**Sealed six-axis robot arm for machine loading**

**Who needs it**
- Integrators serving small and medium machine shops. They load lathes and mills and deburr parts, beside coolant and chips.
- We sell the arm from our catalogue with our existing cabinet, about 300 a year.

**Work**
- Payload 12 kg, centred up to 80 mm ahead of the tool flange and 50 mm off its axis.
- Reach 1,442 mm, waist axis to wrist centre.
- Repeatability ±0.05 mm.
- At least 200°/s on the first three axes and 350°/s on the wrist axes, on the floor or on a riser.
- Waist swing of at least 300° in total.
- The front 400 mm of forearm passes a 200 mm square machine opening, ports capped.

**Fits and connections**
- Floor: four M12 screws on a 210 mm square.
- Tool: ISO 9409-1-50-4-M6.
- Cabinet: 3 x 380 V, six servo axes, 4,550 W of rated motor power in total.
- At the forearm: at least 20 signals (30 V, 0.5 A), and 8 bar air at G1/8 ports for gripper open, gripper close and blow-off.
- Nothing along the arm that can snag.

**Conditions**
- IP67, 0 to 40 °C.
- Mass at most 130 kg.
- No axis drops when power fails.
- Position is kept for a year with the cabinet off.
- Wearing parts are changed on site with hand tools.

**Cost**
- At most €9,000 to build, without cabinet. Tooling must pay back at this volume.

**Our shop and suppliers**
- In house: machining, sheet metal, welding, printing, painting and assembly.
- Nearby: foundries of all kinds, forges, moulders, extruders, gear cutters, heat treaters, platers and rubber cutters.
- Drives, bearings, seals and fittings come from catalogues or to order.

The designer's answer:

**Carrying 12 kg at full stretch**

I start with the lengths. The shoulder sits 90 mm ahead of the waist axis, the upper arm is 680 mm, and the wrist centre lies 670 mm along and 50 mm above the elbow. Stretched out, that is 90 + 680 + √(670² + 50²) = 1,442 mm.

The flange face is 95 mm past the wrist centre, so the load sits 175 mm past it. At the shoulder it makes 12 × 9.81 × 1.527 = 180 N m. With the links I estimate 445 N m. A cycloidal reducer rated at 490 N m, 1,225 peak, carries that. At the elbow the load makes 100 N m and the total is about 160, against 178 rated. At the bend axis the load's lever is 182 mm, side offset included: 21.4 N m, plus about 1 for the wrist itself, against 24. The roll axis sees the same 21.4 N m against 51, and the flange 12 × 9.81 × 0.05 = 5.9 against 17.

The cabinet's 4,550 W divides into 1,500, 1,500, 750, 400, 200 and 200 W. The motors run to 6,000 rpm, which is 36,000°/s. Ratios of about 120, 121, 101, 80, 80 and 50 leave room for 245, 245, 290, 435, 450 and 705°/s.

The tightest part is the roll reducer's crossed roller bearing, good for 258 N m running. The payload hangs 689 mm beyond its face and makes 81 N m; forearm and wrist bring that to about 125. Accelerating the shoulder at 6.5 rad/s² adds 9.9 m/s² at the load, another g, which doubles it. So the controller limits the stretched arm to 6.5 rad/s² there, 11 at the waist and 12.5 at the elbow. A larger hollow reducer would lift those limits, but it would thicken the elbow and add mass far out. I accept slower starts.

**A way through four joints for wires and air**

Nothing may snag outside, so the harness decides the layout. A motor on the waist axis would block the centre. I stand it 81 mm to one side and drive a hollow reducer through a 23:85 spur pair. Ten lines pass a guard tube of 40 mm bore; the outermost reaches 18.6 mm from the centre.

At the shoulder I compare a single cheek with two. One cheek is lighter, but the harness would then need a hollow reducer and an offset motor, and the reducer's bearing would take every sideways swing alone. With two cheeks, reducer and motor lie on one axis in the arm's hub. The other cheek carries a support bearing on a hollow stub, which gives the harness a lined way 123 mm wide. The elbow repeats this with a fork. A motor in line with the elbow reducer would need 58 + 146 = 204 mm in a housing 182 mm across, so it goes into the fork's root, 230 mm down, with a 600 mm belt.

For the wrist, a 200 W motor is 96 mm long and the wrist barrel 79 mm wide. Two of them there would also put 2.4 kg at the arm's end. I lay both across the forearm, 135 and 225 mm behind the wrist centre, with belts. Axis 6 continues through a cross shaft and mitre gears. Bending therefore turns the flange by 1/50 of the angle, which the controller takes out.

The wires twist as loose, greased cores. At the waist a 2 mm core has 260 mm free: 1 mm × 2.97 rad / 260 = 1.1% shear. At the roll axis, 350 mm gives 1.3% over 270°. Across the shoulder a loop about 145 mm long flexes between two cushioned clamps. At the ends of travel its hoses bend to an estimated 20 mm radius, so I treat the harness as a wearing part.

**Castings that stay dry**

Reducers and motors weigh 48 kg, which leaves 82 kg for all else. In iron, at 2.7 times the density, that would buy only the shapes that 30 kg of aluminium gives, and by my estimate the three largest castings alone exceed that. The links are therefore A356, heat treated to T6.

At 300 sets a year I choose sand casting. A die for each large link would not pay back, and solid die cores could not be drawn from these closed shapes. Sand asks for draft, so the link sides are crowned. I leave 2 mm of stock on machined faces and make the walls 7 to 12 mm, but 5 at the fork's root, with covers at about 4. The upper arm is a box about 140 mm square with 8 mm walls. At the shoulder drive's peak the plain beam sees 1.225 × 10⁶ × 70 / (10.6 × 10⁶) = 8 MPa, so stiffness and castability set the wall. Thick hub walls may hide voids, and the first castings need X-raying.

Each elbow cover and each forearm cover fits either side, which saves two patterns. Round pieces are turned; lids, motor plates and stops are laser-cut. Neither needs dedicated forming tools.

Lip seals close the joints, and 1 mm nitrile gaskets squeezed to 0.8 mm close nearly all the covers. The curved hatch sits on an as-cast land, so it gets 4 mm foam squeezed to 2.5. That foam is EPDM, which oil swells; it must become nitrile. Aluminium would wear under the waist lip, so the seal runs on a hardened 420 steel sleeve with 0.1 mm nominal interference on the turret. At 0 °C the aluminium shrinks about 0.04 mm more than the steel, and the smallest interference is 0.08. Many lip seals are slimmer than standard and made to order. That costs money but keeps the joints compact.

**What gives way in a crash**

The first three axes have hard stops half a degree past their range. Each is a cheap piece that yields before the cast lug. The waist drive's peak puts 1,225 / 0.136 = 9.0 kN on a steel blade that should bend at 15 to 20 kN. At the shoulder, aluminium cups of 201 mm² take 10.7 kN at 53 MPa.

The front cup must stop the arm before it lies on the turret. On the floor the arm cannot get that far. On a riser it can, and brings 480 J at 245°/s. A forward range of 145° would leave only about 2 mm of crushing, or 110 J, so the range ends at 141°. At 115 mm radius those 4° add 8 mm, and 10 mm × 55 kN = 550 J. A drive still pushing at its peak adds 107 J, 587 in all, so the cup needs a thicker wall or the range must end sooner.

**Putting it together**

The pedestal takes the waist reducer from above and its motor from below. The turret follows, with the harness laid up through the waist. The upper arm comes with its shoulder drive fitted and drops between the cheeks, where the stub centres it before dowelling. Eight M10 screws carry the torque by friction: 8 × 25 kN × 0.15 × 0.051 m = 1,530 N m, with preload kept low for the aluminium under the heads. It still presses 25,000 / 106 = 236 MPa on A356 that yields near 170, so a hardened ring must go under them. Forearm and elbow are built on the bench and lowered into the fork. Then the harness is drawn on, the elbow belt is tensioned by sliding its motor, and the covers close.

**Against the brief**

- Payload: met on rated torque at the wrist, within the acceleration limits. Not shown at the shoulder, 445 of 490 N m, and the elbow, 160 of 178: the link loads are estimates, to be worked out from the parts' masses.
- Reach: met, 1,442 mm.
- Repeatability: to be tested. The waist's spur pair alone leaves 0.12 / 63.75 / 32.54 × 1,442 = 0.08 mm of play, so the sum over all axes comes first.
- Speed: met on the floor and on a riser in short bursts, at least 245°/s and 435°/s. Lifting the stretched load at 245°/s takes 445 × 4.28 = 1,900 W from a 1,500 W motor, so it cannot be kept up.
- Waist swing: met, 340°.
- Machine opening: met, 148 mm wide and 161 mm high over the capped ports and the lower lid.
- Floor pattern: met, four 14 mm holes on 210 mm.
- Tool flange: met, four M6 on 50 mm round a 31.5 mm recess, 6 mm deep. With the 63 mm face 5 mm further back, only 1 mm of recess would remain, or a 37 mm rim would have to stand proud and flat-faced tools would need a counterbore. The full face costs about 80 g more than such a rim.
- Cabinet power: met, 4,550 W.
- Services: met in number, 24 signals and three G1/8 air ports; 8 bar is the fittings' rating. Whether the hoses stay open at the ends of the shoulder's travel is to be tested; if not, the loop must be longer.
- Nothing to snag: met for the arm's own lines, which run inside from base to forearm. The gripper's lines run outside from the forearm's ports to the tool and can snag there; they need clips on the forearm's pad, and the buyer's word on that.
- IP67: to be tested, through a leak-test port in the turret.
- 0 to 40 °C: the sleeve's fit holds, and the bearings' fits do at their nominal sizes, but 40 K takes 0.07 of the shoulder's 0.08 mm, 0.04 of the elbow's 0.05 and nearly all of the wrist's 0.03. What is left doesn't cover their bores' tolerances of 0.03 to 0.04, so the retaining compound must hold the rings, or the seats need steel liners; running at both ends is to be tested.
- Mass: met, 115 kg.
- Power failure: every motor has a spring-applied brake; holding is to be tested.
- Position for a year: two lithium cells, each behind its own diode, should last about 21 months; to be worked out from the encoders' standby current, and tested.
- Service on site: to be tested. Three belts need only a cover off. The roll belt lies round the harness, which must be untied and drawn back. Each of these four brakes holds its axis only through the belt, so the manual, still to be written, must have the tool taken off and the forearm hung straight down before a belt comes off. How a worn harness is changed isn't worked out yet.
- Yearly volume: sand casting, turning and laser cutting suit 300 a year.
- Cost: not costed; quotes for parts and tooling must be set against the €9,000 before release. Sand casting, shared covers, one motor size for waist and shoulder, and one reducer size for the bend and flange axes serve it.

When the folded forearm rolls, it clears the scoop in the upper arm by only about 3.5 mm at the end of the elbow's range, and 2 mm on the hard stop. In a crash there it can touch, since the stops give by 3 mm, so the scoop must be deeper or the range shorter. I will check that on the first castings.

design.py (build123d, millimetres) builds the pieces and their assembly, and ends with product, the parts list, where each made piece names the folder of its shop programs. Its other words: bodies: what moves as one, the first standing still; joins: how the copies of a body hold; joints: a tree, each at 0 in the pose drawn; couples: gears, screws, belts and cables; cables: drawn only; order: each copy with the way it comes from, and how far; show: about six seconds of the product at work; stands: false if it is held, hung or bolted down; mounted: what a wall, door or bench holds; yearly: how many are made in a year; spec: the ratings, loads, sizes and flows of such a product; drives: what moves each axis; tools: tool points with their payload; tolerances: datums, sizes and fits that matter, by piece. Part 1 of 5:

FILE: design.py
"""AN-12-12/1.4: sealed six-axis arm, 12 kg payload, 1,442 mm reach."""

import math
from functools import cache
from types import SimpleNamespace as Sizes

from build123d import *
from build123d.topology.shape_core import SkipClean


# ---------------------------------------------------------------- axes
WAIST_Z = 260  # top of the pedestal
SHOULDER_AHEAD, SHOULDER_Z = 90, 465  # axis 2
ARM_LENGTH = 680  # axis 2 to axis 3
ELBOW_RISE = 50  # axis 3 to axis 4
FOREARM_LENGTH = 670  # axis 3 to the wrist centre
WRIST_LENGTH = 95  # wrist centre to the flange's face

# ---------------------------------------------------------------- shop standards
STOCK = 2  # left on castings where they are machined
RIB = 7  # thickness of the ribs inside the castings
LEAD_IN = 0.5  # chamfer on seats and spigots
BLEND, SMALL_BLEND, WIDE_BLEND = 3, 1.8, 8  # where cast shapes run into each other
PLAY, WIDE_PLAY = 0.03, 0.09  # of a spigot in its seat, on the diameter: bored seats, and wide ones that are milled
TIGHT = 0.02  # of a pressed dowel or small bearing, on the diameter
DIAMOND_PLAY = 0.05  # of a diamond pin's head: with its narrow lands, that leaves 0.11 or more either way along the line of the two holes
DIAMOND_PINS = {8: Sizes(long=24, head=11.5, thread=5), 6: Sizes(long=16, head=7.5, thread=4)}  # by diameter
SHOULDER_TIGHT, ELBOW_TIGHT, WRIST_TIGHT = 0.08, 0.05, 0.03  # of the support bearings: more than their aluminium seats gain in 40 K
GASKET, GASKET_GAP = 1, 0.8  # nitrile sheet, free and squeezed
GLAND_DEEP, GLAND_WIDE = 0.75, 1.35  # of an O-ring's groove, in cords
SLIDE, SLOT = 1.5, {4: 4.5, 5: 5.8}  # how far a belt motor slides either way, and the width of the slots
G_EIGHTH = 9.728  # pipe thread G1/8, ISO 228
PITCH = {3: 0.5, 4: 0.7, 5: 0.8, 6: 1, 8: 1.25, G_EIGHTH: 0.907, 10: 1.5, 12: 1, 14: 1, 16: 1, 25: 1.5}  # coarse; fine on fittings and sockets
CLEAR = {3: 3.4, 4: 4.5, 5: 5.5, 6: 6.6, 8: 9, 10: 11}
HEAD = {3: 5.5, 4: 7, 5: 8.5, 6: 10, 8: 13, 10: 16}  # ISO 4762
SINK = {3: 6, 4: 7.5, 5: 9, 6: 11, 8: 13.5, 10: 17}  # counterbores
KEYS = {11: (4, 1.5), 14: (5, 2), 19: (6, 2.5)}  # DIN 6885: shaft, key width, its height over the shaft

# ---------------------------------------------------------------- bought drives
# Reducers lie behind their output face. flange: diameter, near and far face; rings: count, circle, thread.
WAIST_GEAR = Sizes(length=68, output=160, flange=(222, 18, 40), body=182, case_ring=(8, 202, 10), out_ring=(9, 118, 10), hollow=50, input=72, in_ring=(6, 61, 4), ratio=32.54)
SHOULDER_GEAR = Sizes(length=62, output=135, flange=(184, 12, 30), body=143, case_ring=(12, 168, 8), out_ring=(8, 102, 10), hollow=0, input=34, ratio=121)
ELBOW_GEAR = Sizes(length=58, output=115, flange=(142, 9, 27), body=120, case_ring=(12, 131, 5), out_ring=(8, 92, 6), hollow=20, input=40, in_ring=(4, 30, 4), ratio=100)
ROLL_GEAR = Sizes(length=53, output=85, flange=(110, 12, 26), body=90, case_ring=(8, 101, 4), out_ring=(8, 68, 5), hollow=29, input=44, in_ring=(4, 36, 3), ratio=50)
WRIST_GEAR = Sizes(length=28, output=42, flange=(70, 18, 28), body=54, case_ring=(8, 62, 3), out_ring=(8, 23.5, 4), hollow=0, input=20)
BEND_RATIO, FLANGE_RATIO = 80, 50
DOWELS = {"shoulder": (8, 12), "elbow": (6, 8)}  # diameter, depth in the reducer's output
# O-rings in the reducers' output faces, on the wrist reducers' cases and under the waist tube: bore, cord
OUTPUT_RINGS = {"waist": (146, 2), "shoulder": (122, 2), "elbow": (104, 2), "roll": (77, 1.5), "wrist": (34, 1.5)}
CASE_RING, CASE_RING_Z, TUBE_RING = (51.5, 1.5), -15, (58, 2)
GREASE_WINDOWS = {"waist": (6, 116, 24), "shoulder": (4, 70, 24), "flange": (4, 32, 6)}  # in the backs of the cases: count, circle, diameter
SHOULDER_PORTS = [(0, -28), (0, 28)]  # inlet and outlet for the grease of axis 2, in the reducer's output
# Servo motors lie behind their flange face. parts: lengths of stator, brake and encoder; shaft: diameter, length.
MOTOR_1500 = Sizes(frame=100, corner=132, pilot=95, ring=(4, 115, 6), flange=10, parts=(78, 32, 22), cap=60, shaft=(19, 36), collar=12)
MOTOR_750 = Sizes(frame=70, corner=90, pilot=60, ring=(4, 75, 5), flange=8, parts=(96, 30, 20), cap=54, shaft=(19, 26), collar=10)
MOTOR_400 = Sizes(frame=60, corner=79, pilot=50, ring=(4, 70, 4), flange=6, parts=(70, 28, 20), cap=50, shaft=(14, 19), collar=7.6)
MOTOR_200 = Sizes(frame=60, corner=79, pilot=50, ring=(4, 70, 4), flange=6, parts=(50, 28, 18), cap=50, shaft=(11, 15), collar=3.8)
# Bearings and lip seals: bore, outside, width
SHOULDER_BEARING, ELBOW_BEARING, WRIST_BEARING, SHAFT_BEARING = (140, 175, 18), (75, 95, 10), (50, 65, 7), (10, 22, 6)
WAIST_SEAL, TUBE_SEAL, SHOULDER_SEAL, SHOULDER_STUB_SEAL = (200, 230, 6), (45, 58, 7), (135, 160, 7), (145, 175, 7)
ELBOW_SEAL, ELBOW_STUB_SEAL, ROLL_SEAL, TRUNNION_SEAL, NOSE_SEAL = (115, 145, 7), (80, 95, 7), (85, 112, 7), (50, 65, 5), (42, 54, 6)
CROSS_SEAL = (10, 19, 7)
BELT_PITCH, BELT_BACK, BELT_TOOTH, PITCH_OVER_TIP = 5, 1.6, 3.05, 0.57  # HTD 5M
GROOVE = Sizes(deep=2.2, root=1.6, flank=6, tip=0.5)  # ISO 13050 H5M: depth, radius, angle, radius
ELBOW_TEETH, ROLL_TEETH, SMALL_TEETH = 28, 32, 20
WIDE_PULLEY, NARROW_PULLEY, PULLEY_RIM = 14, 10, 1.2  # width of the teeth, and of the rim beside them
MODULE, PINION_TEETH, WHEEL_TEETH, BACKLASH = 1.5, 23, 85, 0.06  # waist spur pair
MITRE = Sizes(module=1.25, teeth=20, face=5, back=23, hub=18)

BRACKET = Sizes(wide=28, foot=20, leg=96, holes=16, hole_at=13, sheet=2, tie_at=88, neck=20)  # holds the harness well back from a joint
# The lines of the harness: diameter, and the place across and through the flat bundle
LINES = {"shoulder": (8, 0, -11.3), "elbow": (8, -13.4, 0), "roll": (7, 13.2, 0), "bend": (6, -6.7, -3.3), "flange": (6, 6.7, -3.3), "signal": (7, 0, -3.6),
         "air": (8, 0, 4.1), "air left": (6, -7.2, 3.3), "air right": (6, 7.2, 3.3), "earth": (4, 9, -14)}
BESIDE = (8, 20.8, 0)  # the shoulder motor's lead, beyond the deck
CLAMP = Sizes(ear=7, foot=4.5, wide=14, sheet=1.5, cushion=12, slit=0.5)  # saddles over the harness, each with a rubber cushion
# rim: the lines that lie against the cushion, in their order round it
WAIST_CLAMP = Sizes(span=38, high=28, rim=[LINES[line] for line in ("roll", "air right", "air", "air left", "elbow", "shoulder", "earth")])
SHOULDER_CLAMP = Sizes(span=46, high=19, rim=[BESIDE, *[LINES[line] for line in ("air", "air left", "elbow", "bend", "signal", "flange")]])
ELBOW_CLAMP = Sizes(span=31, high=19, rim=[LINES[line] for line in ("roll", "air right", "air", "air left", "bend", "signal", "flange")])
# Push-in air fittings, by their tube: bulkhead unions, and elbows with G1/8. deep: how far the tube goes in
UNIONS = {6: Sizes(thread=14, across=17, outside=12, inside=23, deep=16.5), 8: Sizes(thread=16, across=19, outside=13, inside=25, deep=18)}
AIR_ELBOWS, AIR_DROP, AIR_THREAD = {6: Sizes(across=13, reach=21, deep=16.5), 8: Sizes(across=14, reach=23, deep=18)}, 17, 5.5
PLUG_LONG = 8  # of the plugs in the elbow's driver holes
STOP_PAD = 3  # rubber on the stop of axis 1
OVERRUN = 0.5  # degrees from the end of a range to its hard stop
WAIST_RANGE, SHOULDER_RANGE, ELBOW_RANGE = (-170, 170), (-105, 141), (-210, 70)
PEDESTAL_EARTH, TURRET_EARTH = (-40, -30), (48, -28)  # M5 earth screws on bare machined faces

# ---------------------------------------------------------------- pedestal, from the floor
FOOT, FOOT_HIGH, FOOT_CORNER, FOOT_HOLES, FOOT_BOLT = 246, 29, 12, 210, 14
FOOT_DOWELS, FOOT_RELIEF, FOOT_STEP = [(x, y) for x in (-77, 77) for y in (-109, 109)], (80, 3), (232, 160, 2)
COLUMN_R, COLUMN_TOP_R, COLUMN_WALL = 118, 123, 12
BOX_END, BOX_HALF, BOX_FLOOR, BOX_EAVE, BOX_TOP, BOX_RIDGE, BOX_HEEL = 211, 80, 18, 198, 233, 50, 168
LID = 4  # connector plate
WAIST_FACE = 268  # output of the waist reducer
WAIST_MOTOR_X, WAIST_MOTOR_Z, CHAMBER_FLOOR = MODULE * (PINION_TEETH + WHEEL_TEETH) / 2, 158, 176
SOLE, SOLE_Z = 3, 7  # plate that shuts the foot, and its seat
HATCH = Sizes(angle=29, low=50, high=193, sheet=2, foam=4, gap=2.5, screw_angle=24, screw_rows=(60, 122, 183))
HATCH_WINDOW = (20, 69, 151)  # in its gasket: half angle, bottom, top
PAD_X, PAD_Z, PAD_Y, PAD = 36, 220, 135, 26  # pads for the carrying brackets
WELL = Sizes(x=(125, 149), wide=90, floor=168, back=12, wall=7, drain=5)  # in the rear box, for the waist stop
WAIST_STOP = Sizes(thick=20, foot=(68, 20), root=23, neck=19, head=82, high=93, screws=48)  # steel blade that stands in it
PLUG_Z = 72  # connector on the lid
SOCKET = Sizes(flange=(116, 46, 4), body=(94, 43), high=29, holes=(103, 32), opening=(82, 35), deep=12)  # heavy-duty connector, size 16 B
AIR_PORTS = [(-12, 128, 6), (20, 128, 8), (52, 128, 6)]  # y, z, tube
BOARD_X, BOARD, BOARD_HOLES, BOARD_STAND = -58, (90, 44, 1.6), (82, 36), 7  # encoder batteries, on the sole behind the hatch

# ---------------------------------------------------------------- turret, from the top of the pedestal
DRUM_Z, DRUM_R = SHOULDER_Z - WAIST_Z, 103
EAR_IN, EAR_OUT, FAR_EAR_OUT, TURRET_WALL = 113.5, 177, 152, 9
SHOULDER_FACE, EAR_WEB, FAR_EAR_WEB = 112, 130, 122  # reducer's output, and the walls that carry the arm
# The cheeks and the skirt are one round body: height, front, back, driven side, cable side
BOWL = [(-20, -110, 122, -110, 110), (0, -123, 123, -123, 123), (45, -164, 126, -149, 149), (90, -227, 123, -169, 170), (135, -269, 107, -178, 180), (170, -270, 92, -188, 192),
        (205, -257, 77, -195, 205), (260, -246, 66, -184, 199), (320, -208, 28, -140, 158)]
# Its front and back lean off the drum, and run out in a cove: lean, height and radius of the cove, and the point that it runs to
FRONT_FACE, BACK_FACE = Sizes(lean=38, z=52, r=70, to=(-136, -20)), Sizes(lean=27, z=84, r=50, to=(140, 42))
CHEEK_BLEND, SADDLE_R, SADDLE_EDGE = 12, 40, 2  # round the cheeks, from the deck up into them, and along their inner rims
DECK, TURRET_FLOOR, DECK_HOLE, DECK_LID, DECK_RING = 67, 22, 140, 168, (6, 155, 4)  # opening over the waist bolts
DECK_BACK = Sizes(x=90, fall=22)  # behind its lid the deck falls away, so that the arm has room to crush the rear cup
WAIST_CLAMP_Y = 37
WAIST_LUG = Sizes(r=(125, 143), wide=26, low=-8)  # its nose runs on past the skirt, to meet the stop with a whole face
SLEEVE, SLEEVE_TIGHT, SPIGOT = 192, 0.1, 9  # bore of the waist seal's steel track, its press, and how far it reaches into the pedestal
SLEEVE_BAND, SPIGOT_BAND = [-0.029, 0], "js7"  # of that bore and its spigot, which stay tight down to -10 C
SEAL_SHOULDER = 225  # the bore below the waist seal, which sits on that step
SHOULDER_STOP = Sizes(y=-85, thick=20, r=115, ledge=88, arch=(41, 76), feet=(-80, 80), screws=(-55, 51, 70))  # steel bridge under the drum
CUP = Sizes(d=20, bore=12, high=20, floor=4, screw=6)  # crushed by the upper arm's lug
NEAR_CAP, NEAR_CAP_RING, FAR_CAP, FAR_CAP_RING = (140, 8), (4, 129, 4), (202, 17), (6, 190, 4)
SHOULDER_STUB = Sizes(bore=128, flange=168, thick=5, ring=(6, 157, 5))
LINER = Sizes(bore=123, play=0.6, flange=172, thick=2, heads=9.5)  # in that stub and over its flange
CHEEK_CLAMP = (71, -60)  # radius and angle of the harness clamp on that flange
TEST_PORT_AT, TEST_PORT_FACE = (70, 63), (13, 2)  # plug in the deck for the leak test, and its spot face

# ---------------------------------------------------------------- upper arm, from axis 2
ARM_WALL, HUB_END, FAR_HUB_END, HUB_SEAT = 8, 97, 111, 74
# height, half depth, half width, corner, crown
# From 402 up they run out past the covers' seats, whose faces cut them to the covers' outline.
ARM_ROWS = [(0, 83, 66, 22, 260), (60, 76, 70, 22, 260), (130, 70, 72, 22, 260), (240, 70, 71, 22, 260), (330, 70, 70, 22, 260), (356, 69, 73, 27, 260), (378, 68, 86, 36, 260),
            (392, 67, 104, 44, 260), (403, 66, 125, 48, 260), (416, 65, 141, 48, 260), (440, 65, 154, 46, 260), (570, 70, 152, 44, 260), (ARM_LENGTH, 74, 152, 44, 260)]
ARM_RIBS = (150, 250)
SHOULDER_LUG = (82, 108)  # angles of its two faces
FORK_IN, FORK_OUT, ELBOW_FACE, PRONG_WEB = 93.5, 120, 92, 104
RIDGE, SCOOP_TIP, FORK_BACK = (-15, 511), (-70, 344), (66, 472)  # root of the fork; the folded forearm rolls in its scoop
SCOOP_R, SCOOP_CORNER, ROOT_CORNER, ROOT_WALL = 112, 25, 30, 5
ELBOW_LUG = Sizes(r=(76, 98), angles=(150, 178), y=91)
ELBOW_STOP = Sizes(r=(81, 98), angles=(ELBOW_LUG.angles[1] + ELBOW_RANGE[1] + OVERRUN, ELBOW_LUG.angles[0] + ELBOW_RANGE[0] + 360 - OVERRUN),
                   plate=8, thick=7, eye=10, eye_at=6, screw_at=15, seat=102)  # steel arc in each prong; eyes and screws in degrees from its ends
ELBOW_COVER = Sizes(r=71, low=-278, half=62, corner=34, deep=24, edge=22, wall=4)
ELBOW_COVER_SCREWS = [(0, 65), *[(s * x, z) for x, z in ((56, 33), (63, -52), (60, -139), (56.5, -226), (20, -272)) for s in (-1, 1)]]
ELBOW_MOTOR_AT, ELBOW_MOTOR_Y = (10, -230), 110  # from axis 3
ELBOW_PLATE, ELBOW_PLATE_SCREWS = 8, [(x, z) for x in (-27, 27) for z in (55, 75)]  # from the motor
ELBOW_STUB = Sizes(bore=63, flange=100, thick=6, ring=(6, 90, 4))
RING_SCREWS = (6, 195, 4)  # seal ring on the shoulder
CLAMP_Z = -150  # harness clamp in the far prong, from axis 3
# carries the clamp in the hub, past the shoulder motor: where its stem stands, and the clamp on its bar
HUB_BRACKET = Sizes(x=-37, z=33, sheet=3, stem=22, clamp=36, screws=[(13, -17), (13, -33)])
ADAPTER = Sizes(pilot=153, flange=8, motor_face=36, floor=48)  # carries the shoulder motor

# ---------------------------------------------------------------- elbow, from axis 3
ELBOW_FRONT, ELBOW_BOSS, ELBOW_BOSS_R, ELBOW_WALL = -152, 91, 79, 7
# along x: half width, bottom, top, corner
ELBOW_ROWS = [(ELBOW_FRONT - STOCK, 74, -14, 114, 19), (-120, 79, -26, 123, 22), (-84, 84, -48, 132, 26), (-42, 84, -74, 134, 27), (0, 84, -83, 133, 27),
              (30, 84, -78, 128, 27), (55, 82, -62, 114, 27), (72, 76, -41, 94, 27), (82, 64, -18, 68, 24), (86, 50, -2, 48, 18)]
HOOD_FRONT, HOOD_SEAT_Z, HOOD_SLOPE, HOOD_WALL = -80, 126, 22, 4  # service cover on its slanted seat
HOOD_SIDE_SCREWS, HOOD_SCALLOP = [(92, -77), (92, 77)], 11
HOOD_SCREWS = [(8, 0), (16, -62), (16, 62), *HOOD_SIDE_SCREWS, (167, -42), (167, 42)]
ROLL_FACE = ELBOW_FRONT - 4  # output of the forearm's reducer
ROLL_MOTOR_X, ROLL_MOTOR_DROP, ROLL_PLATE, ROLL_BOSSES = -82, 54.1, 8, [(y, z) for y in (-40, 40) for z in (-36.5, 36.5)]
ROLL_SCREWS = ROLL_BOSSES[1:]  # the plate only rests on the first boss, which the elbow reducer hides from a driver
ROLL_FLANGE = Sizes(wide=112, high=117, corner=10, thick=15, recess=3, bore=46)  # between that output and the forearm
ROOT_SCREWS, ROOT_DOWELS = [(y, z) for y in (-43, 43) for z in (-50, 50)], [(-49, 0), (49, 0)]
# On the built robot the forearm is rolled half a turn, which brings its lower screws before the upper ways, under the hood.
FRONT_WALL, REAR_PORTS, REAR_FACE = 35, [(-41.5, 6.5), (41.5, 6.5)], 83  # plugged ways for a straight driver to the lower screws
ELBOW_PADS = [(-129, 127), (-99, 134)]  # x, height

# ---------------------------------------------------------------- forearm, from the wrist centre
ROOT = FOREARM_LENGTH + ELBOW_FRONT - 1
TIP_R, FOREARM_HALF, TAPER_END, FOREARM_SIDE, FOREARM_EDGE, FOREARM_WALL = 50, 64, 330, 74, 18, 7
COVER_SEAT, COVER_END, COVER_WALL, NOTCH_HALF = 54, 300, 3.5, 41
NOTCH = [(128, 66), (84, 24), (73, 0)]  # the wall that the wrist's nose swings past
FOREARM_COVER_SCREWS = [(-44, 0), (293, 0), *[(x, s * z) for x, z in ((35, 46.5), (115, 51.5), (206, 55.5), (293, 57.5)) for s in (-1, 1)]]
FLANGE_MOTOR_X, BEND_MOTOR_X, WRIST_PLATE, WRIST_PLATE_SCREWS = 135, 225, 4, [(x, z) for x in (-42, 42) for z in (-26, 26)]
BEND_FACE = 29.5
PANEL_X, PANEL_Z, PANEL, PANEL_SCREWS = 241, 65, (92, 62, 4), [(x, y) for x in (-38, 38) for y in (-24, 24)]
PANEL_SOCKET, PANEL_EARTH, PANEL_PORTS = (-19, -2), (-24, 13), [(2, 0, 8), (20, -14, 6), (20, 14, 6)]
PANEL_WINDOW, MANIFOLD = (66, 46, 6), Sizes(x=(-7, 28), half=21, thick=12)  # the panel is this thick round its air ports
EARTH_BOSS = Sizes(nose=4, half=5)  # a tongue of that manifold, which keeps the earth screw's thread blind
FOREARM_PAD = (167, 65)  # x, height
ROOT_WEB = 18  # under the screws of axis 4
FOREARM_RIBS, TONGUE_X, TONGUE_DROP = (320, 464), 336, 11  # the harness is tied to a tongue on the front rib
BELLY = Sizes(x=396, z=-65, lid=(128, 96), window=(104, 72))  # service lid under the forearm, by that tie
BELLY_SCREWS = [(x, y) for x in (-57, 0, 57) for y in (-42, 42)]
COVER_DIMPLES = [(50, -13), (50, 13)]

# ---------------------------------------------------------------- wrist, from its centre
BARREL_R, BARREL_HALF, NOSE_R, NOSE_SEAM, FLANGE_FACE = 48, 39.5, 39, 55, 78
NOSE_PORT_X, PORT_SEAT = -43, 1.5  # grease port of axis 6, and how deep the ports' faces are sunk
TRUNNION = Sizes(pilot=32, rim=54, top=56.5, ring=(6, 40, 3))
CARTRIDGE = Sizes(body=38, flange=50, thick=5, outer=44, gallery=46, recess=(47, 1.5), feed=(4, 42.5), drain=(2, 30))
END_SCREW, END_WAY, CENTRE_RING = 4, 9, (14, 1.5)  # holds the wave generator of axis 6; its way through the output
TOOL = Sizes(d=63, recess=31.5, ring=(4, 50, 6), pin=6)  # ISO 9409-1-50-4-M6


# ================================================================ sketches and plain solids
def ring(count, circle, _thread=0, start=None):
    """Points on a bolt circle; the first lies half a step off the x axis."""
    first = 180 / count if start is None else start
    return [polar(circle / 2, first + 360 * k / count) for k in range(count)]


def out_bolts(gear):
    """Bolts of a reducer's output; those of the waist stand in threes, between its cranks."""
    count, circle, _ = gear.out_ring
    if gear is WAIST_GEAR:
        return [polar(circle / 2, 30 + 120 * k + a) for k in range(count // 3) for a in (-18, 0, 18)]
    return ring(count, circle, start=0 if gear is ROLL_GEAR else None)


def play(d):
    return PLAY if d <= 100 else WIDE_PLAY


def polar(r, angle, centre=(0, 0)):
    return centre[0] + r * math.cos(math.radians(angle)), centre[1] + r * math.sin(math.radians(angle))


def facing(point, normal):
    return Plane(point, z_dir=normal)


def side(y, x=0, z=0, way=None):
    """A plane across the arm that looks outward (or along way); its second axis points up."""
    way = way or math.copysign(1, y)
    return Plane((x, y, z), x_dir=(-way, 0, 0), z_dir=(0, way, 0))


def end(x, y=0, z=0, way=None):
    """A plane square to x that looks outward (or along way); its second axis points up."""
    way = way or math.copysign(1, x)
    return Plane((x, y, z), x_dir=(0, way, 0), z_dir=(way, 0, 0))


def level(z, x=0, y=0, way=1):
    return Plane((x, y, z), x_dir=(1, 0, 0), z_dir=(0, 0, way))


def flipped(plane, z=0):
    return Plane(plane.offset(z).origin, plane.x_dir, -plane.z_dir)


def outline(*corners):
    """A closed sketch through (x, y), or (x, y, radius) where the corner is rounded."""
    spots, ends, edges = [Vector(*c[:2]) for c in corners], [], []
    for k, (corner, p) in enumerate(zip(corners, spots)):
        if len(corner) == 2:
            ends.append((p, None, p))
            continue
        a, b = (spots[k - 1] - p).normalized(), (spots[(k + 1) % len(spots)] - p).normalized()
        half, r = math.acos(a.dot(b)) / 2, corner[2]
        ends.append((p + a * (r / math.tan(half)), p + (a + b).normalized() * (r / math.sin(half) - r), p + b * (r / math.tan(half))))
    for (first, middle, last), following in zip(ends, ends[1:] + ends[:1]):
        if middle is not None:
            edges.append(Edge.make_three_point_arc(first, middle, last))
        if (following[0] - last).length > 1e-6:
            edges.append(Edge.make_line(last, following[0]))
    return flat(edges)


def flat(edges):
    face = Face(Wire(edges))
    return face if face.normal_at().Z > 0 else -face


def oblong(w, h, r=0, at=(0, 0)):
    return outline(*[(at[0] + i * w / 2, at[1] + j * h / 2, r)[: 3 if r else 2] for i, j in ((-1, -1), (1, -1), (1, 1), (-1, 1))])


def disc(d, at=(0, 0)):
    return Face(Wire.make_circle(d / 2, Plane((*at, 0))))


def less(face, *others):
    return face.cut(*others).faces().sort_by(SortBy.AREA)[-1]


def prism(plane, face, low, high):
    return Solid.extrude(plane.offset(low) * face, plane.z_dir * (high - low))


def rod(plane, d, low, high, at=(0, 0)):
    return prism(plane, disc(d, at), low, high)


def spun(plane, *profile):
    """A profile of (radius, height) turned about the plane's normal."""
    return plane * Solid.revolve(Plane.XZ * outline(*profile), 360, Axis.Z)


def crowned(deep, wide, r, crown, shift=0):
    """A cast link's section: flats at x = +-deep, sides crowned out to y = +-wide for draft, corners of radius r."""
    cy = wide - crown + math.sqrt((crown - r) ** 2 - (deep - r) ** 2)
    turn = 90 - math.degrees(math.asin((deep - r) / (crown - r)))
    quarter = [polar(r, a, (deep - r, cy)) for a in (0, turn / 2, turn)]
    edges = []
    for s in (1, -1):
        a, b, c, c2, b2, a2 = [(s * x, s * y + shift) for x, y in (*quarter, *[(-x, y) for x, y in quarter[::-1]])]
        edges += [Edge.make_three_point_arc(a, b, c), Edge.make_three_point_arc(c, (0, s * wide + shift), c2), Edge.make_three_point_arc(c2, b2, a2),
                  Edge.make_line(a2, (a2[0], 2 * shift - a2[1]))]
    return Wire(edges)


def even(rows, count):
    """Rows at even steps, on curves that pass through the given ones and never overshoot them."""
    steps = [math.hypot(b[0] - a[0], max(abs(v - u) for u, v in zip(a[1:4], b[1:4])) if abs(b[3] - a[3]) < 99 else 0) for a, b in zip(rows, rows[1:])]
    rates = [[(v - u) / h for u, v in zip(a, b)] for a, b, h in zip(rows, rows[1:], steps)]
    slopes = [rates[0], *([2 * p * q / (p + q) if p * q > 0 else 0 for p, q in zip(a, b)] for a, b in zip(rates, rates[1:])), rates[-1]]
    out = []
    for i in range(count):
        s, k = i * sum(steps) / (count - 1), 0
        while k < len(steps) - 1 and s > steps[k]:
            s, k = s - steps[k], k + 1
        t, h = s / steps[k], steps[k]
        out.append([(1 + 2 * t) * (1 - t) ** 2 * a + t * (1 - t) ** 2 * h * p + t * t * (3 - 2 * t) * b + t * t * (t - 1) * h * q
                    for a, b, p, q in zip(rows[k], rows[k + 1], slopes[k], slopes[k + 1])])
    return out


def sector(lug):
    (inner, outer), (first, last) = lug.r, lug.angles
    a, b = [[polar(r, angle) for angle in (first, (first + last) / 2, last)] for r in (inner, outer)]
    return flat([Edge.make_three_point_arc(*a), Edge.make_line(a[2], b[2]), Edge.make_three_point_arc(*b[::-1]), Edge.make_line(b[0], a[0])])


def gland(plane, size):
    """The groove for an O-ring in a face."""
    bore, cord = size
    return prism(plane, less(disc(bore + cord + GLAND_WIDE * cord), disc(bore + cord - GLAND_WIDE * cord)), -GLAND_DEEP * cord, 1)


# ================================================================ machined features
# Each cuts the piece that is being built, from a plane that looks at the tool, and is noted for the shop's programs.
FEATURES = []


def piece(make):
    """Builds a piece once, and keeps its machined features with it."""

    @cache
    def built(*sizes):
        FEATURES.clear()
        part = make(*sizes)
        part.features = list(FEATURES)
        return part

    return built


def cut(*solids):
    with SkipClean():
        add(list(solids), mode=Mode.SUBTRACT, clean=False)


def land(plane, region, high=STOCK + 4):
    """Mills away all that stands over the plane within a sketch."""
    FEATURES.append(Sizes(kind="land", plane=plane, region=region, high=high))
    cut(prism(plane, region, 0, high))


def seat(plane, *steps, at=(0, 0), high=0.5):
    """A stepped bore of (diameter, depth), or (diameter, depth, "fit") where it is bored to IT7 and has a lead-in."""
    profile, top = [(0, high)], high
    for d, depth, *fit in steps:
        mouth = min(top, 0)
        profile += [(d / 2 + LEAD_IN, top)] * (top > 0) + [(d / 2 + LEAD_IN, mouth), (d / 2, mouth - LEAD_IN)] if fit else [(d / 2, top)]
        profile.append((d / 2, -depth))
        top = -depth
    plane = Plane(plane.from_local_coords(at), plane.x_dir, plane.z_dir)
    FEATURES.append(Sizes(kind="seat", plane=plane, steps=steps, high=high))
    cut(spun(plane, *profile, (0, top)))


def cored(plane, *steps, out=30, past=3):
    """The core for a stepped bore: smaller by the stock, with a print outside."""
    profile, top = [(0, out)], out
    for k, (d, depth, *_) in enumerate(steps):
        low = -depth - past if k == len(steps) - 1 else STOCK - depth
        profile += [(d / 2 - STOCK, top), (d / 2 - STOCK, low)]
        top = low
    return spun(plane, *profile, (0, top))


def back_face(plane, d, depth, bore):
    """Faces the far side of a wall, through its bore."""
    FEATURES.append(Sizes(kind="back", plane=plane, d=d, depth=depth, bore=bore))
    cut(rod(plane, d, -depth - STOCK - 2, -depth))


def holes(plane, points, d, depth, tap=0, thread=0, sink=None, reamed=False, high=0.5, point=140):
    """Drilled holes, d to that depth and then the drill's point; sink is a counterbore's (diameter, depth)."""
    FEATURES.append(Sizes(kind="holes", plane=plane, points=list(points), d=d, depth=depth, tap=tap, thread=thread, sink=sink, reamed=reamed, high=high))
    wide = [(sink[0] / 2, high), (sink[0] / 2, -sink[1]), (d / 2, -sink[1])] if sink else [(tap / 2, high), (tap / 2, -thread), (d / 2, -thread)] if tap else [(d / 2, high)]
    tool = spun(Plane.XY, (0, high), *wide, (d / 2, -depth), (0, -depth - d / 2 / math.tan(math.radians(point / 2))))
    cut(*[plane.location * Pos(*p) * tool for p in points])


def tapped(plane, points, size, thread, high=0.5):
    holes(plane, points, size - PITCH[size], thread + 2 * PITCH[size], tap=size, thread=thread, high=high)


def through(plane, points, size, depth, sunk=None, high=0.5):
    holes(plane, points, CLEAR[size], depth + 0.5, sink=None if sunk is None else (SINK[size], sunk), high=high)


def mark(plane, depth=3, high=0.5):
    """One of a joint's two zero marks. Lined up, they give the motor's turn, and its encoder gives the rest."""
    holes(plane, [(0, 0)], 3, depth, high=high)


def scallops(plane, points, d, rim, high):
    """Opens counterbores toward the nearest edge of a sketch."""
    for point in points:
        out = (rim.outer_wire().closest_points(Vector(point))[0] - Vector(point)).normalized()
        region = slot_sketch(2 * d, d, tuple(Vector(point) + out * (d / 2))[:2], math.degrees(math.atan2(out.Y, out.X)))
        FEATURES.append(Sizes(kind="notch", plane=plane, region=region, high=high))
        cut(prism(plane, region, 0, high))


def relief(plane, path, high):
    """Mills away what stands over the plane outside a path of two lines, which runs clockwise round its origin."""
    FEATURES.append(Sizes(kind="relief", plane=plane, path=path, high=high))
    cut(prism(plane, outline(*path, *[(2 * path[1][0], y) for _, y in (path[2], path[0])]), 0, high))


def dowelled(plane, points, d, depth, high=0.5):
    holes(plane, points, d, depth, reamed=True, high=high)


def turned(*profile):
    """Revolves a profile of (radius, height) about z; a third figure chamfers that corner, or rounds it if "R" follows."""
    spots, points = [Vector(*p[:2]) for p in profile], []
    for k, (corner, p) in enumerate(zip(profile, spots)):
        if len(corner) == 3:
            points += [tuple(p + (spots[j % len(spots)] - p).normalized() * corner[2])[:2] for j in (k - 1, k + 1)]
        else:
            points.append(corner[:3])
    FEATURES.append(Sizes(kind="turn", section=outline(*points)))
    revolve(Plane.XZ * outline(*points), Axis.Z)


def blanked(sketch, thickness):
    """A flat piece cut from sheet."""
    FEATURES.append(Sizes(kind="sheet", sketch=sketch, thickness=thickness))
    extrude(sketch, thickness, dir=(0, 0, 1))


def pierced(face, points, d):
    return less(face, *[disc(d, p) for p in points])


def keyway_sketch(d, slack=0.0):
    """A shaft's key, or with slack its slot in the hub, on +x."""
    wide, high = KEYS[d]
    return oblong(d / 2 + high + 3 * slack, wide + slack / 5, 0, ((d / 2 + high + 3 * slack) / 2, 0))


def keyway(d, low, high):
    FEATURES.append(Sizes(kind="keyway", wide=KEYS[d][0], to=d / 2 + KEYS[d][1] + 0.3, low=low, high=high))
    cut(prism(Plane.XY, keyway_sketch(d, 0.1), low - 1, high + 1))


def slot_sketch(long, wide, at=(0, 0), angle=0):
    a, r = (long - wide) / 2, wide / 2
    edges = [Edge.make_line((-a, -r), (a, -r)), Edge.make_three_point_arc((a, -r), (a + r, 0), (a, r)), Edge.make_line((a, r), (-a, r)), Edge.make_three_point_arc((-a, r), (-a - r, 0), (-a, -r))]
    return Pos(*at) * Rot(0, 0, angle) * flat(edges)


def hexagon(across):
    return outline(*ring(6, across / math.cos(math.radians(30))))


# ================================================================ pedestal
COLUMN_LEAN = math.degrees(math.atan2(COLUMN_TOP_R - COLUMN_R, WAIST_Z - FOOT_HIGH))
HATCH_FRAME = Pos(0, 0, FOOT_HIGH) * Rot(0, -COLUMN_LEAN, 0) * Pos(0, 0, -FOOT_HIGH) * Rot(0, 0, 180)
HATCH_SEATS = [Plane((*polar(COLUMN_R, s * HATCH.screw_angle), z), x_dir=(0, 0, 1), z_dir=(*polar(1, s * HATCH.screw_angle), 0)) for s in (-1, 1) for z in HATCH.screw_rows]
LID_SCREWS = [(s * y, z) for y, z in ((73, 26), (73, 82), (73, 138), (73, 194), (45, 225)) for s in (-1, 1)] + [(0, 25), (0, 226)]
SOLE_SCREWS = [*[polar(105, a) for a in (50, 90, 135, 180, 225, 270, 310)], (152, -30), (152, 30), (120, -69), (120, 69)]
WAIST_PORTS = [side(-121.7, z=197), side(122.7, z=243)]  # grease of axis 1: in below the reducer, out beside its flange
WELL_FLOOR, WELL_BACK = level(WELL.floor, sum(WELL.x) / 2), end(WELL.x[1] + WELL.back, z=WELL.floor)
WELL_DRAIN = side(BOX_HALF, sum(WELL.x) / 2, WELL.floor + WELL.drain / 2)
STOP_SCREWS = [(s * WAIST_STOP.screws / 2, WAIST_STOP.foot[1] / 2) for s in (-1, 1)]
PEDESTAL_BRACKET = 27  # how far the harness bracket stands off axis 1
WAIST_SEAT = WAIST_Z - WAIST_FACE + WAIST_GEAR.flange[2]  # depth of the reducer's flange
WAIST_STEPS = [(WAIST_SEAL[1], WAIST_SEAL[2], "fit"), (SEAL_SHOULDER, WAIST_SEAT), (WAIST_GEAR.body, 59, "fit")]


def well_sketch(inset=0):
    return oblong(WELL.x[1] - WELL.x[0] - 2 * inset, WELL.wide - 2 * inset, 11 - inset)


def box_sketch(inset=0):
    half, low, top, k = BOX_HALF - inset, BOX_FLOOR + inset, BOX_TOP - inset, inset * 0.42
    return outline((-half, low, 4), (half, low, 4), (half, BOX_EAVE - k, 8), (BOX_RIDGE - k, top, 8), (k - BOX_RIDGE, top, 8), (-half, BOX_EAVE - k, 8))


def sole_sketch(grow=0):
    """The opening under the foot, through which the waist motor goes in."""
    r, half, back = 98 + grow, 62 + grow, 145 + grow
    with BuildSketch() as sole:
        Circle(r)
        add(oblong(back, 2 * half, 12 + grow, (back / 2, 0)))
        fillet([v for v in sole.vertices() if abs(math.hypot(v.X, v.Y) - r) < 0.01 and v.X > 0 and abs(v.Y) > 1], 25 - grow)
    return sole.face()


def arched(angle, low, high, inner, outer, corner):
    """A curved panel about z, centred on +x."""
    with BuildPart() as panel:
        revolve(Rot(0, 0, -angle) * (Plane.XZ * outline((inner, low), (outer, low), (outer, high), (inner, high))), Axis.Z, 2 * angle)
        fillet([e for e in panel.edges().filter_by(GeomType.LINE) if abs(e.length - outer + inner) < 1e-4], corner)
    return panel.part


@cache
def pedestal_skin():
    with BuildPart() as skin:
        extrude(level(-STOCK) * oblong(FOOT, FOOT, FOOT_CORNER), FOOT_HIGH + STOCK)
        add(spun(Plane.XY, (0, 5), (COLUMN_R + 4, 5), (COLUMN_R + 4, FOOT_HIGH - 1), (COLUMN_R, FOOT_HIGH + 4, 8), (COLUMN_TOP_R, WAIST_Z + STOCK), (0, WAIST_Z + STOCK)))
        add(prism(end(0, way=1), box_sketch(), 60, BOX_END + STOCK))
        add(prism(Plane.XY, oblong(100, 2 * BOX_HALF - 2, 8, (BOX_HEEL - 50, 0)), -STOCK, BOX_FLOOR + 6))
        add(prism(Plane.XY, oblong(*FOOT_STEP[:2], 4), FOOT_HIGH - 1, FOOT_HIGH + FOOT_STEP[2]))
        cut(prism(WELL_FLOOR, well_sketch(STOCK), STOCK, BOX_TOP))
        for way in (-1, 1):
            for x in (-PAD_X, PAD_X):
                extrude(side(way * 105, x, PAD_Z) * oblong(PAD + 3, PAD + 3, 5), PAD_Y + STOCK - 105, taper=3)
                fillet(skin.edges(Select.NEW), BLEND)
    return skin.part


@cache
def pedestal_room():
    inner, hatch_floor = COLUMN_R - COLUMN_WALL, COLUMN_R - HATCH.sheet - HATCH.gap
    with BuildPart() as room:
        add(spun(Plane.XY, (0, 20), (inner, 20, 5), (inner + 2, WAIST_MOTOR_Z - STOCK, 6), (0, WAIST_MOTOR_Z - STOCK)))
        add(prism(end(0, way=1), oblong(2 * BOX_HALF - 16, WAIST_MOTOR_Z - STOCK - 26, 6, (0, (WAIST_MOTOR_Z - STOCK + 26) / 2)), 50, 150))
        add(prism(end(0, way=1), box_sketch(7.5), 142, BOX_END - 14))
        add(prism(end(0, way=1), box_sketch(14), BOX_END - 20, BOX_END + 30))
        add(prism(end(0, way=1), box_sketch(7.5), 80, 150).cut(rod(Plane.XY, 2 * COLUMN_R + 4, 0, WAIST_Z), prism(Plane.XY, oblong(400, 400), 0, CHAMBER_FLOOR)))
        add(prism(Plane.XY, sole_sketch(), -30, 40))
        cut(prism(level(WAIST_MOTOR_Z - STOCK, WELL.x[1] + WELL.back + STOCK), oblong(80, WELL.wide + 2 * WELL.wall, 14, (-40, 0)), 0, BOX_TOP))
        cut(rod(WELL_DRAIN, 16, WELL.wide / 2 - BOX_HALF, 0))
        cut(*[Rot(0, 0, a) * prism(side(0, way=-1), outline((inner + 5, 22), (inner + 5, WAIST_MOTOR_Z), (88, WAIST_MOTOR_Z), (97, 40)), -RIB / 2, RIB / 2) for a in (62, 100, 138, 222, 260, 298)])
        # gear chamber under the reducer
        add(spun(Plane.XY, (0, CHAMBER_FLOOR), (107, CHAMBER_FLOOR, 6), (107, 202, 6), (0, 202)))
        add(cored(level(WAIST_Z), *WAIST_STEPS))
        add(rod(Plane.XY, 44, 150, 180))
        # hatch: the bosses of its screws, its recess and window
        cut(*[HATCH_FRAME * rod(plane, 12, -17, -6) for plane in HATCH_SEATS])
        add(HATCH_FRAME * arched(HATCH.angle + 0.6, HATCH.low - 1.2, HATCH.high + 1.2, hatch_floor, COLUMN_R + 12, 9))
        add(prism(end(0, z=110, way=-1), oblong(76, 80, 10), 90, COLUMN_R + 8))
    return room.part


@piece
def make_pedestal():
    under, top, back = level(0, way=-1), level(WAIST_Z), end(BOX_END)
    motor = level(WAIST_MOTOR_Z, WAIST_MOTOR_X, way=-1)
    with BuildPart() as pedestal:
        add(pedestal_skin())
        cut(pedestal_room())
        # underside: four feet, the sole's recess and the motor's seat
        land(under, oblong(340, 290, 20, (22, 0)))
        for w, h in ((FOOT_RELIEF[0], 300), (340, FOOT_RELIEF[0])):
            land(under.offset(-FOOT_RELIEF[1]), oblong(w, h, 11, (22 * (w > h), 0)), 4)
        land(under.offset(-SOLE_Z), sole_sketch(14), SOLE_Z + 1)
        tapped(under.offset(-SOLE_Z), SOLE_SCREWS, 4, 8)
        holes(under, [(i * FOOT_HOLES / 2, j * FOOT_HOLES / 2) for i in (-1, 1) for j in (-1, 1)], FOOT_BOLT, FOOT_HIGH + 1)
        dowelled(under, [(x, -y) for x, y in FOOT_DOWELS], 8, FOOT_HIGH + 1)
        land(motor, oblong(MOTOR_1500.frame + 3, MOTOR_1500.frame + 3, 12), 3)
        bracket = level(WAIST_MOTOR_Z, -PEDESTAL_BRACKET - BRACKET.hole_at, way=-1)
        land(bracket, oblong(30, 68, 11, (0, 14)), 3)
        tapped(level(WAIST_MOTOR_Z, *PEDESTAL_EARTH, way=-1), [(0, 0)], 5, 9)
        tapped(bracket, [(0, -BRACKET.holes / 2), (0, BRACKET.holes / 2)], 4, 8)
        seat(motor, (MOTOR_1500.pilot, 3.5, "fit"), (42, 19))
        tapped(motor, ring(*MOTOR_1500.ring), 6, 12)
        # top: reducer, seals and stop
        land(top, disc(2 * COLUMN_TOP_R + 24))
        seat(top, *WAIST_STEPS)
        tapped(top.offset(-WAIST_SEAT), ring(*WAIST_GEAR.case_ring), 10, 17)
        seat(level(CHAMBER_FLOOR), (TUBE_SEAL[1], TUBE_SEAL[2] + 1, "fit"), (48, 21))
        land(WELL_FLOOR, well_sketch(), BOX_TOP + 1 - WELL.floor)
        holes(WELL_DRAIN, [(0, 0)], WELL.drain, BOX_HALF - WELL.wide / 2 + 2)
        # rear face and side pads
        land(back, oblong(190, 250, 20, (0, 125)))
        tapped(back, LID_SCREWS, 5, 9)
        through(WELL_BACK, STOP_SCREWS, 10, WELL.back, sunk=0, high=STOCK + 1)
        for way in (-1, 1):
            pads = side(way * PAD_Y, z=PAD_Z)
            land(pads, oblong(2 * PAD_X + PAD + 24, PAD + 24, 11))
            tapped(pads, [(-PAD_X, 0), (PAD_X, 0)], 8, 11)
        for port, deep in zip(WAIST_PORTS, (18, 10.2)):
            holes(port, [(0, 0)], 5, deep + 0.3, tap=6, thread=8, high=1)
        for z in (7, 19):
            mark(side(-COLUMN_TOP_R, z=WAIST_Z - z), high=1)
        for hatch in HATCH_SEATS:
            tapped(Plane(HATCH_FRAME * hatch.location).offset(-HATCH.sheet - HATCH.gap), [(0, 0)], 4, 8)
    return pedestal.part


# ================================================================ turret
DRUM = (-SHOULDER_AHEAD, DRUM_Z)
SLOPE_FOOT, SLOPE_TOP = (-113, 43), (-89, DECK)  # the face that the upper arm leans over
LUG_ROOT = (-106, 49)  # where the waist lug's ridge runs into that face
BRIDGE_SCREWS = [(x, SHOULDER_STOP.y) for x in SHOULDER_STOP.screws]
CHEEK_DIMPLES = [facing((-124, -165, 110), (-0.3, -0.9, -0.4)), facing((-16, -166, 114), (0.3, -1, 0))]
TEST_PORT = level(DECK - TEST_PORT_FACE[1], *TEST_PORT_AT)
TURRET_PAD = Sizes(x=-32, z=92, y=173, long=74, high=18, holes=56)
TURRET_PAD_FACE = side(-TURRET_PAD.y, TURRET_PAD.x, TURRET_PAD.z)
NEAR_EAR_STEPS = [(NEAR_CAP_RING[1] - 9, EAR_OUT - EAR_WEB), (82, EAR_OUT - SHOULDER_FACE + STOCK + 1)]
FAR_EAR_STEPS = [(SHOULDER_STUB.flange + 4, FAR_EAR_OUT - FAR_EAR_WEB), (SHOULDER_STUB_SEAL[0], FAR_EAR_OUT - EAR_IN + 1, "fit")]


def clamp_holes(clamp, y=0):
    return [(s * (clamp.span / 2 + CLAMP.ear), y) for s in (-1, 1)]


def cheek_clamp(y):
    """A plane across axis 2; the harness comes up the cheek along its second axis, and the clamp stands on its origin."""
    r, angle = CHEEK_CLAMP
    (x, z), (a, b) = polar(r, angle, DRUM), polar(1, angle - 90)
    return Plane((x, y, z), (a, 0, b), (0, 1, 0))


def cheek_sketch(wall=0):
    """The turret from the side: the drum, a tangent down from it at each end, and their coves."""
    back, front = BACK_FACE.lean, 180 + FRONT_FACE.lean
    crown = [(*polar(DRUM_R / math.cos(math.radians(b - a) / 2), (a + b) / 2, DRUM), DRUM_R) for a, b in ((back, 90), (90, front))]
    coves = [(x + (z - face.z) * math.tan(math.radians(face.lean)), face.z, face.r) for face, (x, z, _) in zip((BACK_FACE, FRONT_FACE), crown)]
    sketch = outline(*crown, coves[1], FRONT_FACE.to, (FRONT_FACE.to[0], -60), (BACK_FACE.to[0], -60), BACK_FACE.to, coves[0])
    return flat(sketch.outer_wire().offset_2d(-wall).edges()) if wall else sketch


def bowl(wall=0):
    ovals = [Matrix([[(x1 - x0) / 2 - 1.1 * wall, 0, 0, (x0 + x1) / 2], [0, (y1 - y0) / 2 - 1.1 * wall, 0, (y0 + y1) / 2], [0, 0, 1, z], [0, 0, 0, 1]]) for z, x0, x1, y0, y1 in BOWL]
    return Solid.make_loft([Wire.make_circle(1).transform_geometry(oval) for oval in ovals])


def turret_body(wall=0):
    return bowl(wall).intersect(prism(side(0, way=-1), cheek_sketch(wall), -200, 200)).solid()


def saddle_gap(grow=0):
    """The room between the cheeks: up the slope, over the deck and down its back, with a wide round into each cheek."""
    slope = math.atan2(SLOPE_TOP[1] - SLOPE_FOOT[1], SLOPE_TOP[0] - SLOPE_FOOT[0])
    brow, half = (SLOPE_TOP[0] + grow * math.tan(slope / 2), DECK - grow), EAR_IN + grow
    toe = polar(-160, math.degrees(slope), brow)
    back = (DECK_BACK.x - grow * math.tan(math.radians(DECK_BACK.fall / 2)), brow[1])
    heel = polar(120, -DECK_BACK.fall, back)
    gap = prism(side(0, way=-1), outline(toe, (*brow, 12 - grow), (*back, 12 - grow), heel, (heel[0], 400), (-400, 400), polar(250, math.degrees(slope) + 90, toe)), -half, half)
    return gap.fillet(SADDLE_R + grow, [e for e in gap.edges() if abs(e.center().Y) > half - 1 and e.center().Z < DECK + 1 and e.center().X > toe[0]])


def bridge_seat(grow, corner, nose=0):
    """The strip of the deck that the shoulder stop stands on; nose is how far it runs on under the front cup."""
    a, b = SHOULDER_STOP.feet
    return oblong(b - a + nose + corner + 2 * grow, SHOULDER_STOP.thick + 2 * grow, corner, ((a + b - nose) / 2, SHOULDER_STOP.y))


def outboard(near, far):
    """All that lies further out than these on the driven and on the cable side."""
    return [prism(side(y, z=DRUM_Z), oblong(700, 700), 0, 60) for y in (-near, far)]

@cache
def turret_skin():
    body, (heel, toe), low = turret_body(), WAIST_LUG.r, WAIST_LUG.low
    flank = body.faces().filter_by(GeomType.BSPLINE).sort_by(SortBy.AREA)[-1]
    rim = [e for e in flank.edges() if e.center().Z > -10 and e.bounding_box().size.Y > 1]
    lug = prism(side(0, way=-1), outline((-toe, low), (LUG_ROOT[0], low), LUG_ROOT, (-toe, low + 5)), -WAIST_LUG.wide / 2, WAIST_LUG.wide / 2)
    with BuildPart() as skin:
        add(body.fillet(CHEEK_BLEND, rim))
        cut(saddle_gap())
        fillet(skin.edges(Select.NEW), SADDLE_EDGE)
        add(lug.fillet(SMALL_BLEND, lug.edges()))
        fillet(skin.edges(Select.NEW), BLEND)
        extrude(TURRET_PAD_FACE.offset(-23) * oblong(TURRET_PAD.long, TURRET_PAD.high, TURRET_PAD.high / 2 - 1), 23 + STOCK, taper=2)
        fillet(skin.edges(Select.NEW), BLEND)
        cut(rod(Plane.XY, 2 * (heel - STOCK), -70, -4), *outboard(EAR_OUT + STOCK, FAR_EAR_OUT + STOCK))
        add(rod(side(-SHOULDER_FACE, *DRUM), SHOULDER_GEAR.output + 3, -STOCK, 4))
        add(rod(Plane.XY, SLEEVE + 2 * STOCK, -SPIGOT - STOCK, 0))
        add(rod(Plane.XY, DECK_LID, DECK - 5, DECK + STOCK))
        add(prism(level(DECK), bridge_seat(0.5, 3), -5, STOCK))
    return skin.part


@cache
def turret_room():
    w = TURRET_WALL
    with BuildPart() as room:
        add(turret_body(w))
        cut(saddle_gap(w), prism(Plane.XY, oblong(400, 400), -70, TURRET_FLOOR + STOCK), *outboard(EAR_OUT - w - 1, FAR_EAR_OUT - w + 1))
        cut(rod(side(-EAR_IN, *DRUM), SHOULDER_GEAR.output, 0, EAR_WEB + STOCK - EAR_IN), rod(side(EAR_IN, *DRUM), SHOULDER_STUB.flange + 2, 0, FAR_EAR_WEB + STOCK - EAR_IN))
        posts = [disc(23, BRIDGE_SCREWS[0]), slot_sketch(80, 23, (SHOULDER_STOP.screws[1] + 28.5, SHOULDER_STOP.y))]  # under the shoulder stop
        cut(*[prism(Plane.XY, post, TURRET_FLOOR, DECK + 2) for post in posts], prism(level(DECK), bridge_seat(8, 10, CUP.high), -7, 12))
        cut(*[rod(side(FAR_EAR_OUT, *DRUM), 12, -13, -5, p) for p in ring(*FAR_CAP_RING)])  # keep these threads blind
        add(cored(side(-EAR_OUT, *DRUM), *NEAR_EAR_STEPS))
        add(cored(side(FAR_EAR_OUT, *DRUM), *FAR_EAR_STEPS))
        add(rod(side(FAR_EAR_OUT, *DRUM), FAR_CAP_RING[1] - 13, -12, 30))
        throat = cheek_clamp(FAR_EAR_OUT - w)  # where the harness enters its clamp
        add(prism(Plane(throat.origin, -throat.y_dir, -throat.x_dir), outline((6, -2), (44, -2), (6, 6)), -26, 26))
        add(rod(Plane.XY, DECK_HOLE, DECK - 15, DECK + 20))
        add(cored(level(-SPIGOT, way=-1), (WAIST_GEAR.output, WAIST_FACE - WAIST_Z + SPIGOT), (56, TURRET_FLOOR + 12)))
    return room.part


@piece
def make_turret():
    near, far, spigot = side(-EAR_OUT, *DRUM), side(FAR_EAR_OUT, *DRUM), level(-SPIGOT, way=-1)
    with BuildPart() as turret:
        add(turret_skin())
        cut(turret_room())
        # underside: skirt, the sleeve's spigot and the seat on the waist reducer
        land(spigot, disc(240))
        land(level(1, way=-1), less(disc(2 * WAIST_LUG.r[0] + 1), disc(SLEEVE + SLEEVE_TIGHT)), 15)
        seat(spigot, (WAIST_GEAR.output, WAIST_FACE - WAIST_Z + SPIGOT, "fit"), (56, TURRET_FLOOR + 12))
        # deck, and the bolt ring under it
        land(level(DECK), disc(DECK_LID + 8))
        tapped(level(DECK), ring(*DECK_RING, start=0), 4, 6)
        seat(level(TURRET_FLOOR + STOCK), (DECK_HOLE - 3, STOCK))
        through(level(TURRET_FLOOR), out_bolts(WAIST_GEAR), 10, TURRET_FLOOR - WAIST_FACE + WAIST_Z)
        tapped(level(TURRET_FLOOR), clamp_holes(WAIST_CLAMP, WAIST_CLAMP_Y), 4, 8)
        tapped(level(TURRET_FLOOR), [TURRET_EARTH], 5, 9)
        land(level(DECK), bridge_seat(2, 8.5, CUP.high), 12)
        tapped(level(DECK), BRIDGE_SCREWS, 10, 17)
        seat(TEST_PORT.offset(TEST_PORT_FACE[1]), TEST_PORT_FACE, high=STOCK + 1)
        tapped(TEST_PORT, [(0, 0)], 6, TURRET_WALL + 1)
        # driven cheek
        land(near, disc(NEAR_CAP[0] + 24))
        seat(near, *NEAR_EAR_STEPS)
        back_face(near, SHOULDER_GEAR.output + 6, EAR_OUT - SHOULDER_FACE, NEAR_EAR_STEPS[1][0])
        through(side(-EAR_WEB, *DRUM), ring(*SHOULDER_GEAR.out_ring), 10, EAR_WEB - SHOULDER_FACE)
        dowelled(side(-EAR_WEB, *DRUM), ring(2, SHOULDER_GEAR.out_ring[1], start=0), DOWELS["shoulder"][0] - TIGHT, EAR_WEB - SHOULDER_FACE + 1)
        tapped(near, ring(*NEAR_CAP_RING, start=0), 4, 6)
        # cable cheek
        land(far, oblong(330, 330, 20, (-30, -20)))
        seat(far, *FAR_EAR_STEPS)
        tapped(side(FAR_EAR_WEB, *DRUM), ring(*SHOULDER_STUB.ring), 5, 12.5)
        tapped(far, ring(*FAR_CAP_RING), 4, 7.5)
        land(TURRET_PAD_FACE, oblong(TURRET_PAD.long + 4, TURRET_PAD.high + 4, 10.5), 4)
        tapped(TURRET_PAD_FACE, [(-TURRET_PAD.holes / 2, 0), (TURRET_PAD.holes / 2, 0)], 6, 7)
        mark(end(DRUM[0] - DRUM_R, -EAR_IN - 5, DRUM_Z))
        mark(side(-127, z=7), 4, 2)
        for dimple in CHEEK_DIMPLES:
            holes(dimple, [(0, 0)], 4, 2, high=2, point=118)
    return turret.part


# ================================================================ upper arm
HUB_STEPS = [(SHOULDER_GEAR.flange[0] + 1, HUB_END - HUB_SEAT), (ADAPTER.pilot, HUB_END - 46, "fit")]
FAR_HUB_STEPS = [(SHOULDER_BEARING[1] - SHOULDER_TIGHT, 26, "fit"), (162, 33)]
PRONG_BORE = 70
HUB_PAD = side(FAR_HUB_END - FAR_HUB_STEPS[1][1], HUB_BRACKET.x, HUB_BRACKET.z)


def on_elbow_stop(inset):
    """A point on its middle line, so many degrees from each end."""
    return [polar(sum(ELBOW_STOP.r) / 2, angle + way * inset) for angle, way in zip(ELBOW_STOP.angles, (1, -1))]


def elbow_stop_screws(way):
    return [(-way * x, z) for x, z in on_elbow_stop(ELBOW_STOP.screw_at)]


def elbow_cover_sketch(inset=0):
    """Outline of the elbow covers, about axis 3."""
    c = ELBOW_COVER
    r, corner = c.r - inset, c.corner - inset
    cx, cz = c.half - c.corner, c.low + c.corner
    lean = math.degrees(math.atan2(cz, cx) + math.acos((c.r - c.corner) / math.hypot(cx, cz)))
    a, b, m, d = polar(r, lean), polar(corner, lean, (cx, cz)), polar(corner, -45, (cx, cz)), (cx, cz - corner)
    a2, b2, m2, d2 = [(-x, z) for x, z in (a, b, m, d)]
    return flat([Edge.make_three_point_arc(a, (0, r), a2), Edge.make_line(a2, b2), Edge.make_three_point_arc(b2, m2, d2), Edge.make_line(d2, d),
                 Edge.make_three_point_arc(d, m, b), Edge.make_line(b, a)])


def trunk(wall=0):
    """The beam of the upper arm, which flares into the prongs and is rounded about axis 3."""
    rows = even(ARM_ROWS, 44)
    flare = [0, *[math.atan2(b[2] - a[2], b[0] - a[0]) for a, b in zip(rows, rows[2:])], 0]
    sections = [level(z + wall * math.sin(a)) * crowned(deep - wall, wide - wall * math.cos(a), r - wall, crown) for (z, deep, wide, r, crown), a in zip(rows, flare)]
    half = Face(sections[-1]).split(Plane.YZ)
    return Solid.make_loft(sections).fuse(Solid.revolve(half, -180, Axis((0, 0, ARM_LENGTH), (0, 1, 0))))


def beyond(y):
    """All that lies further out than y, on both sides of the fork."""
    return [prism(side(way * y, z=ARM_LENGTH), oblong(200, 480, 0, (0, -120)), 0, 80) for way in (-1, 1)]


def fork_gap(grow=0):
    """The room between the prongs: the round scoop in front, and the slope behind the ridge."""
    half, troughs = FORK_IN + grow, []
    scoop = Face(crowned(half, 165 + grow, SCOOP_CORNER + grow, SCOOP_R + grow, 165))
    slope = outline((-half, -grow, ROOT_CORNER + grow), (half, -grow, ROOT_CORNER + grow), (half, 330), (-half, 330))
    for far, way, section in ((SCOOP_TIP, 1, scoop), (FORK_BACK, -1, slope)):
        along = Vector(RIDGE[0] - far[0], 0, RIDGE[1] - far[1]).normalized()
        troughs.append(prism(Plane((RIDGE[0], 0, RIDGE[1]), x_dir=(0, way, 0), z_dir=along), section, -260, 300))
    gap = troughs[0].fuse(troughs[1]).clean().solid()
    return gap.fillet(WIDE_BLEND - grow, [gap.edges().sort_by_distance((RIDGE[0], 0, RIDGE[1]))[0]])


@cache
def upper_arm_skin():
    waist = ARM_ROWS[0][1] + 1
    with BuildPart() as skin:
        add(trunk())
        cut(fork_gap(), *beyond(FORK_OUT + STOCK))
        add(rod(side(-ELBOW_FACE, z=ARM_LENGTH), ELBOW_GEAR.output + 4, -STOCK, 5))
        add(spun(side(0, way=1), (0, -HUB_END - STOCK), (DRUM_R, -HUB_END - STOCK), (DRUM_R, -56, 12), (waist, -43, 14), (waist, 50, 25), (DRUM_R, 82, 16),
                 (DRUM_R, FAR_HUB_END + STOCK), (0, FAR_HUB_END + STOCK)))
        fillet(skin.edges(Select.NEW), WIDE_BLEND)
        rear, front = SHOULDER_LUG
        add(prism(side(0, way=-1), outline(polar(98, rear), (*polar(126, rear), 1.5), (*polar(128, (rear + front) / 2), 100), (*polar(126, front), 1.5), polar(98, front)), 55, HUB_END - 2))  # stop lug
        fillet(skin.edges(Select.NEW), SMALL_BLEND)
    return skin.part
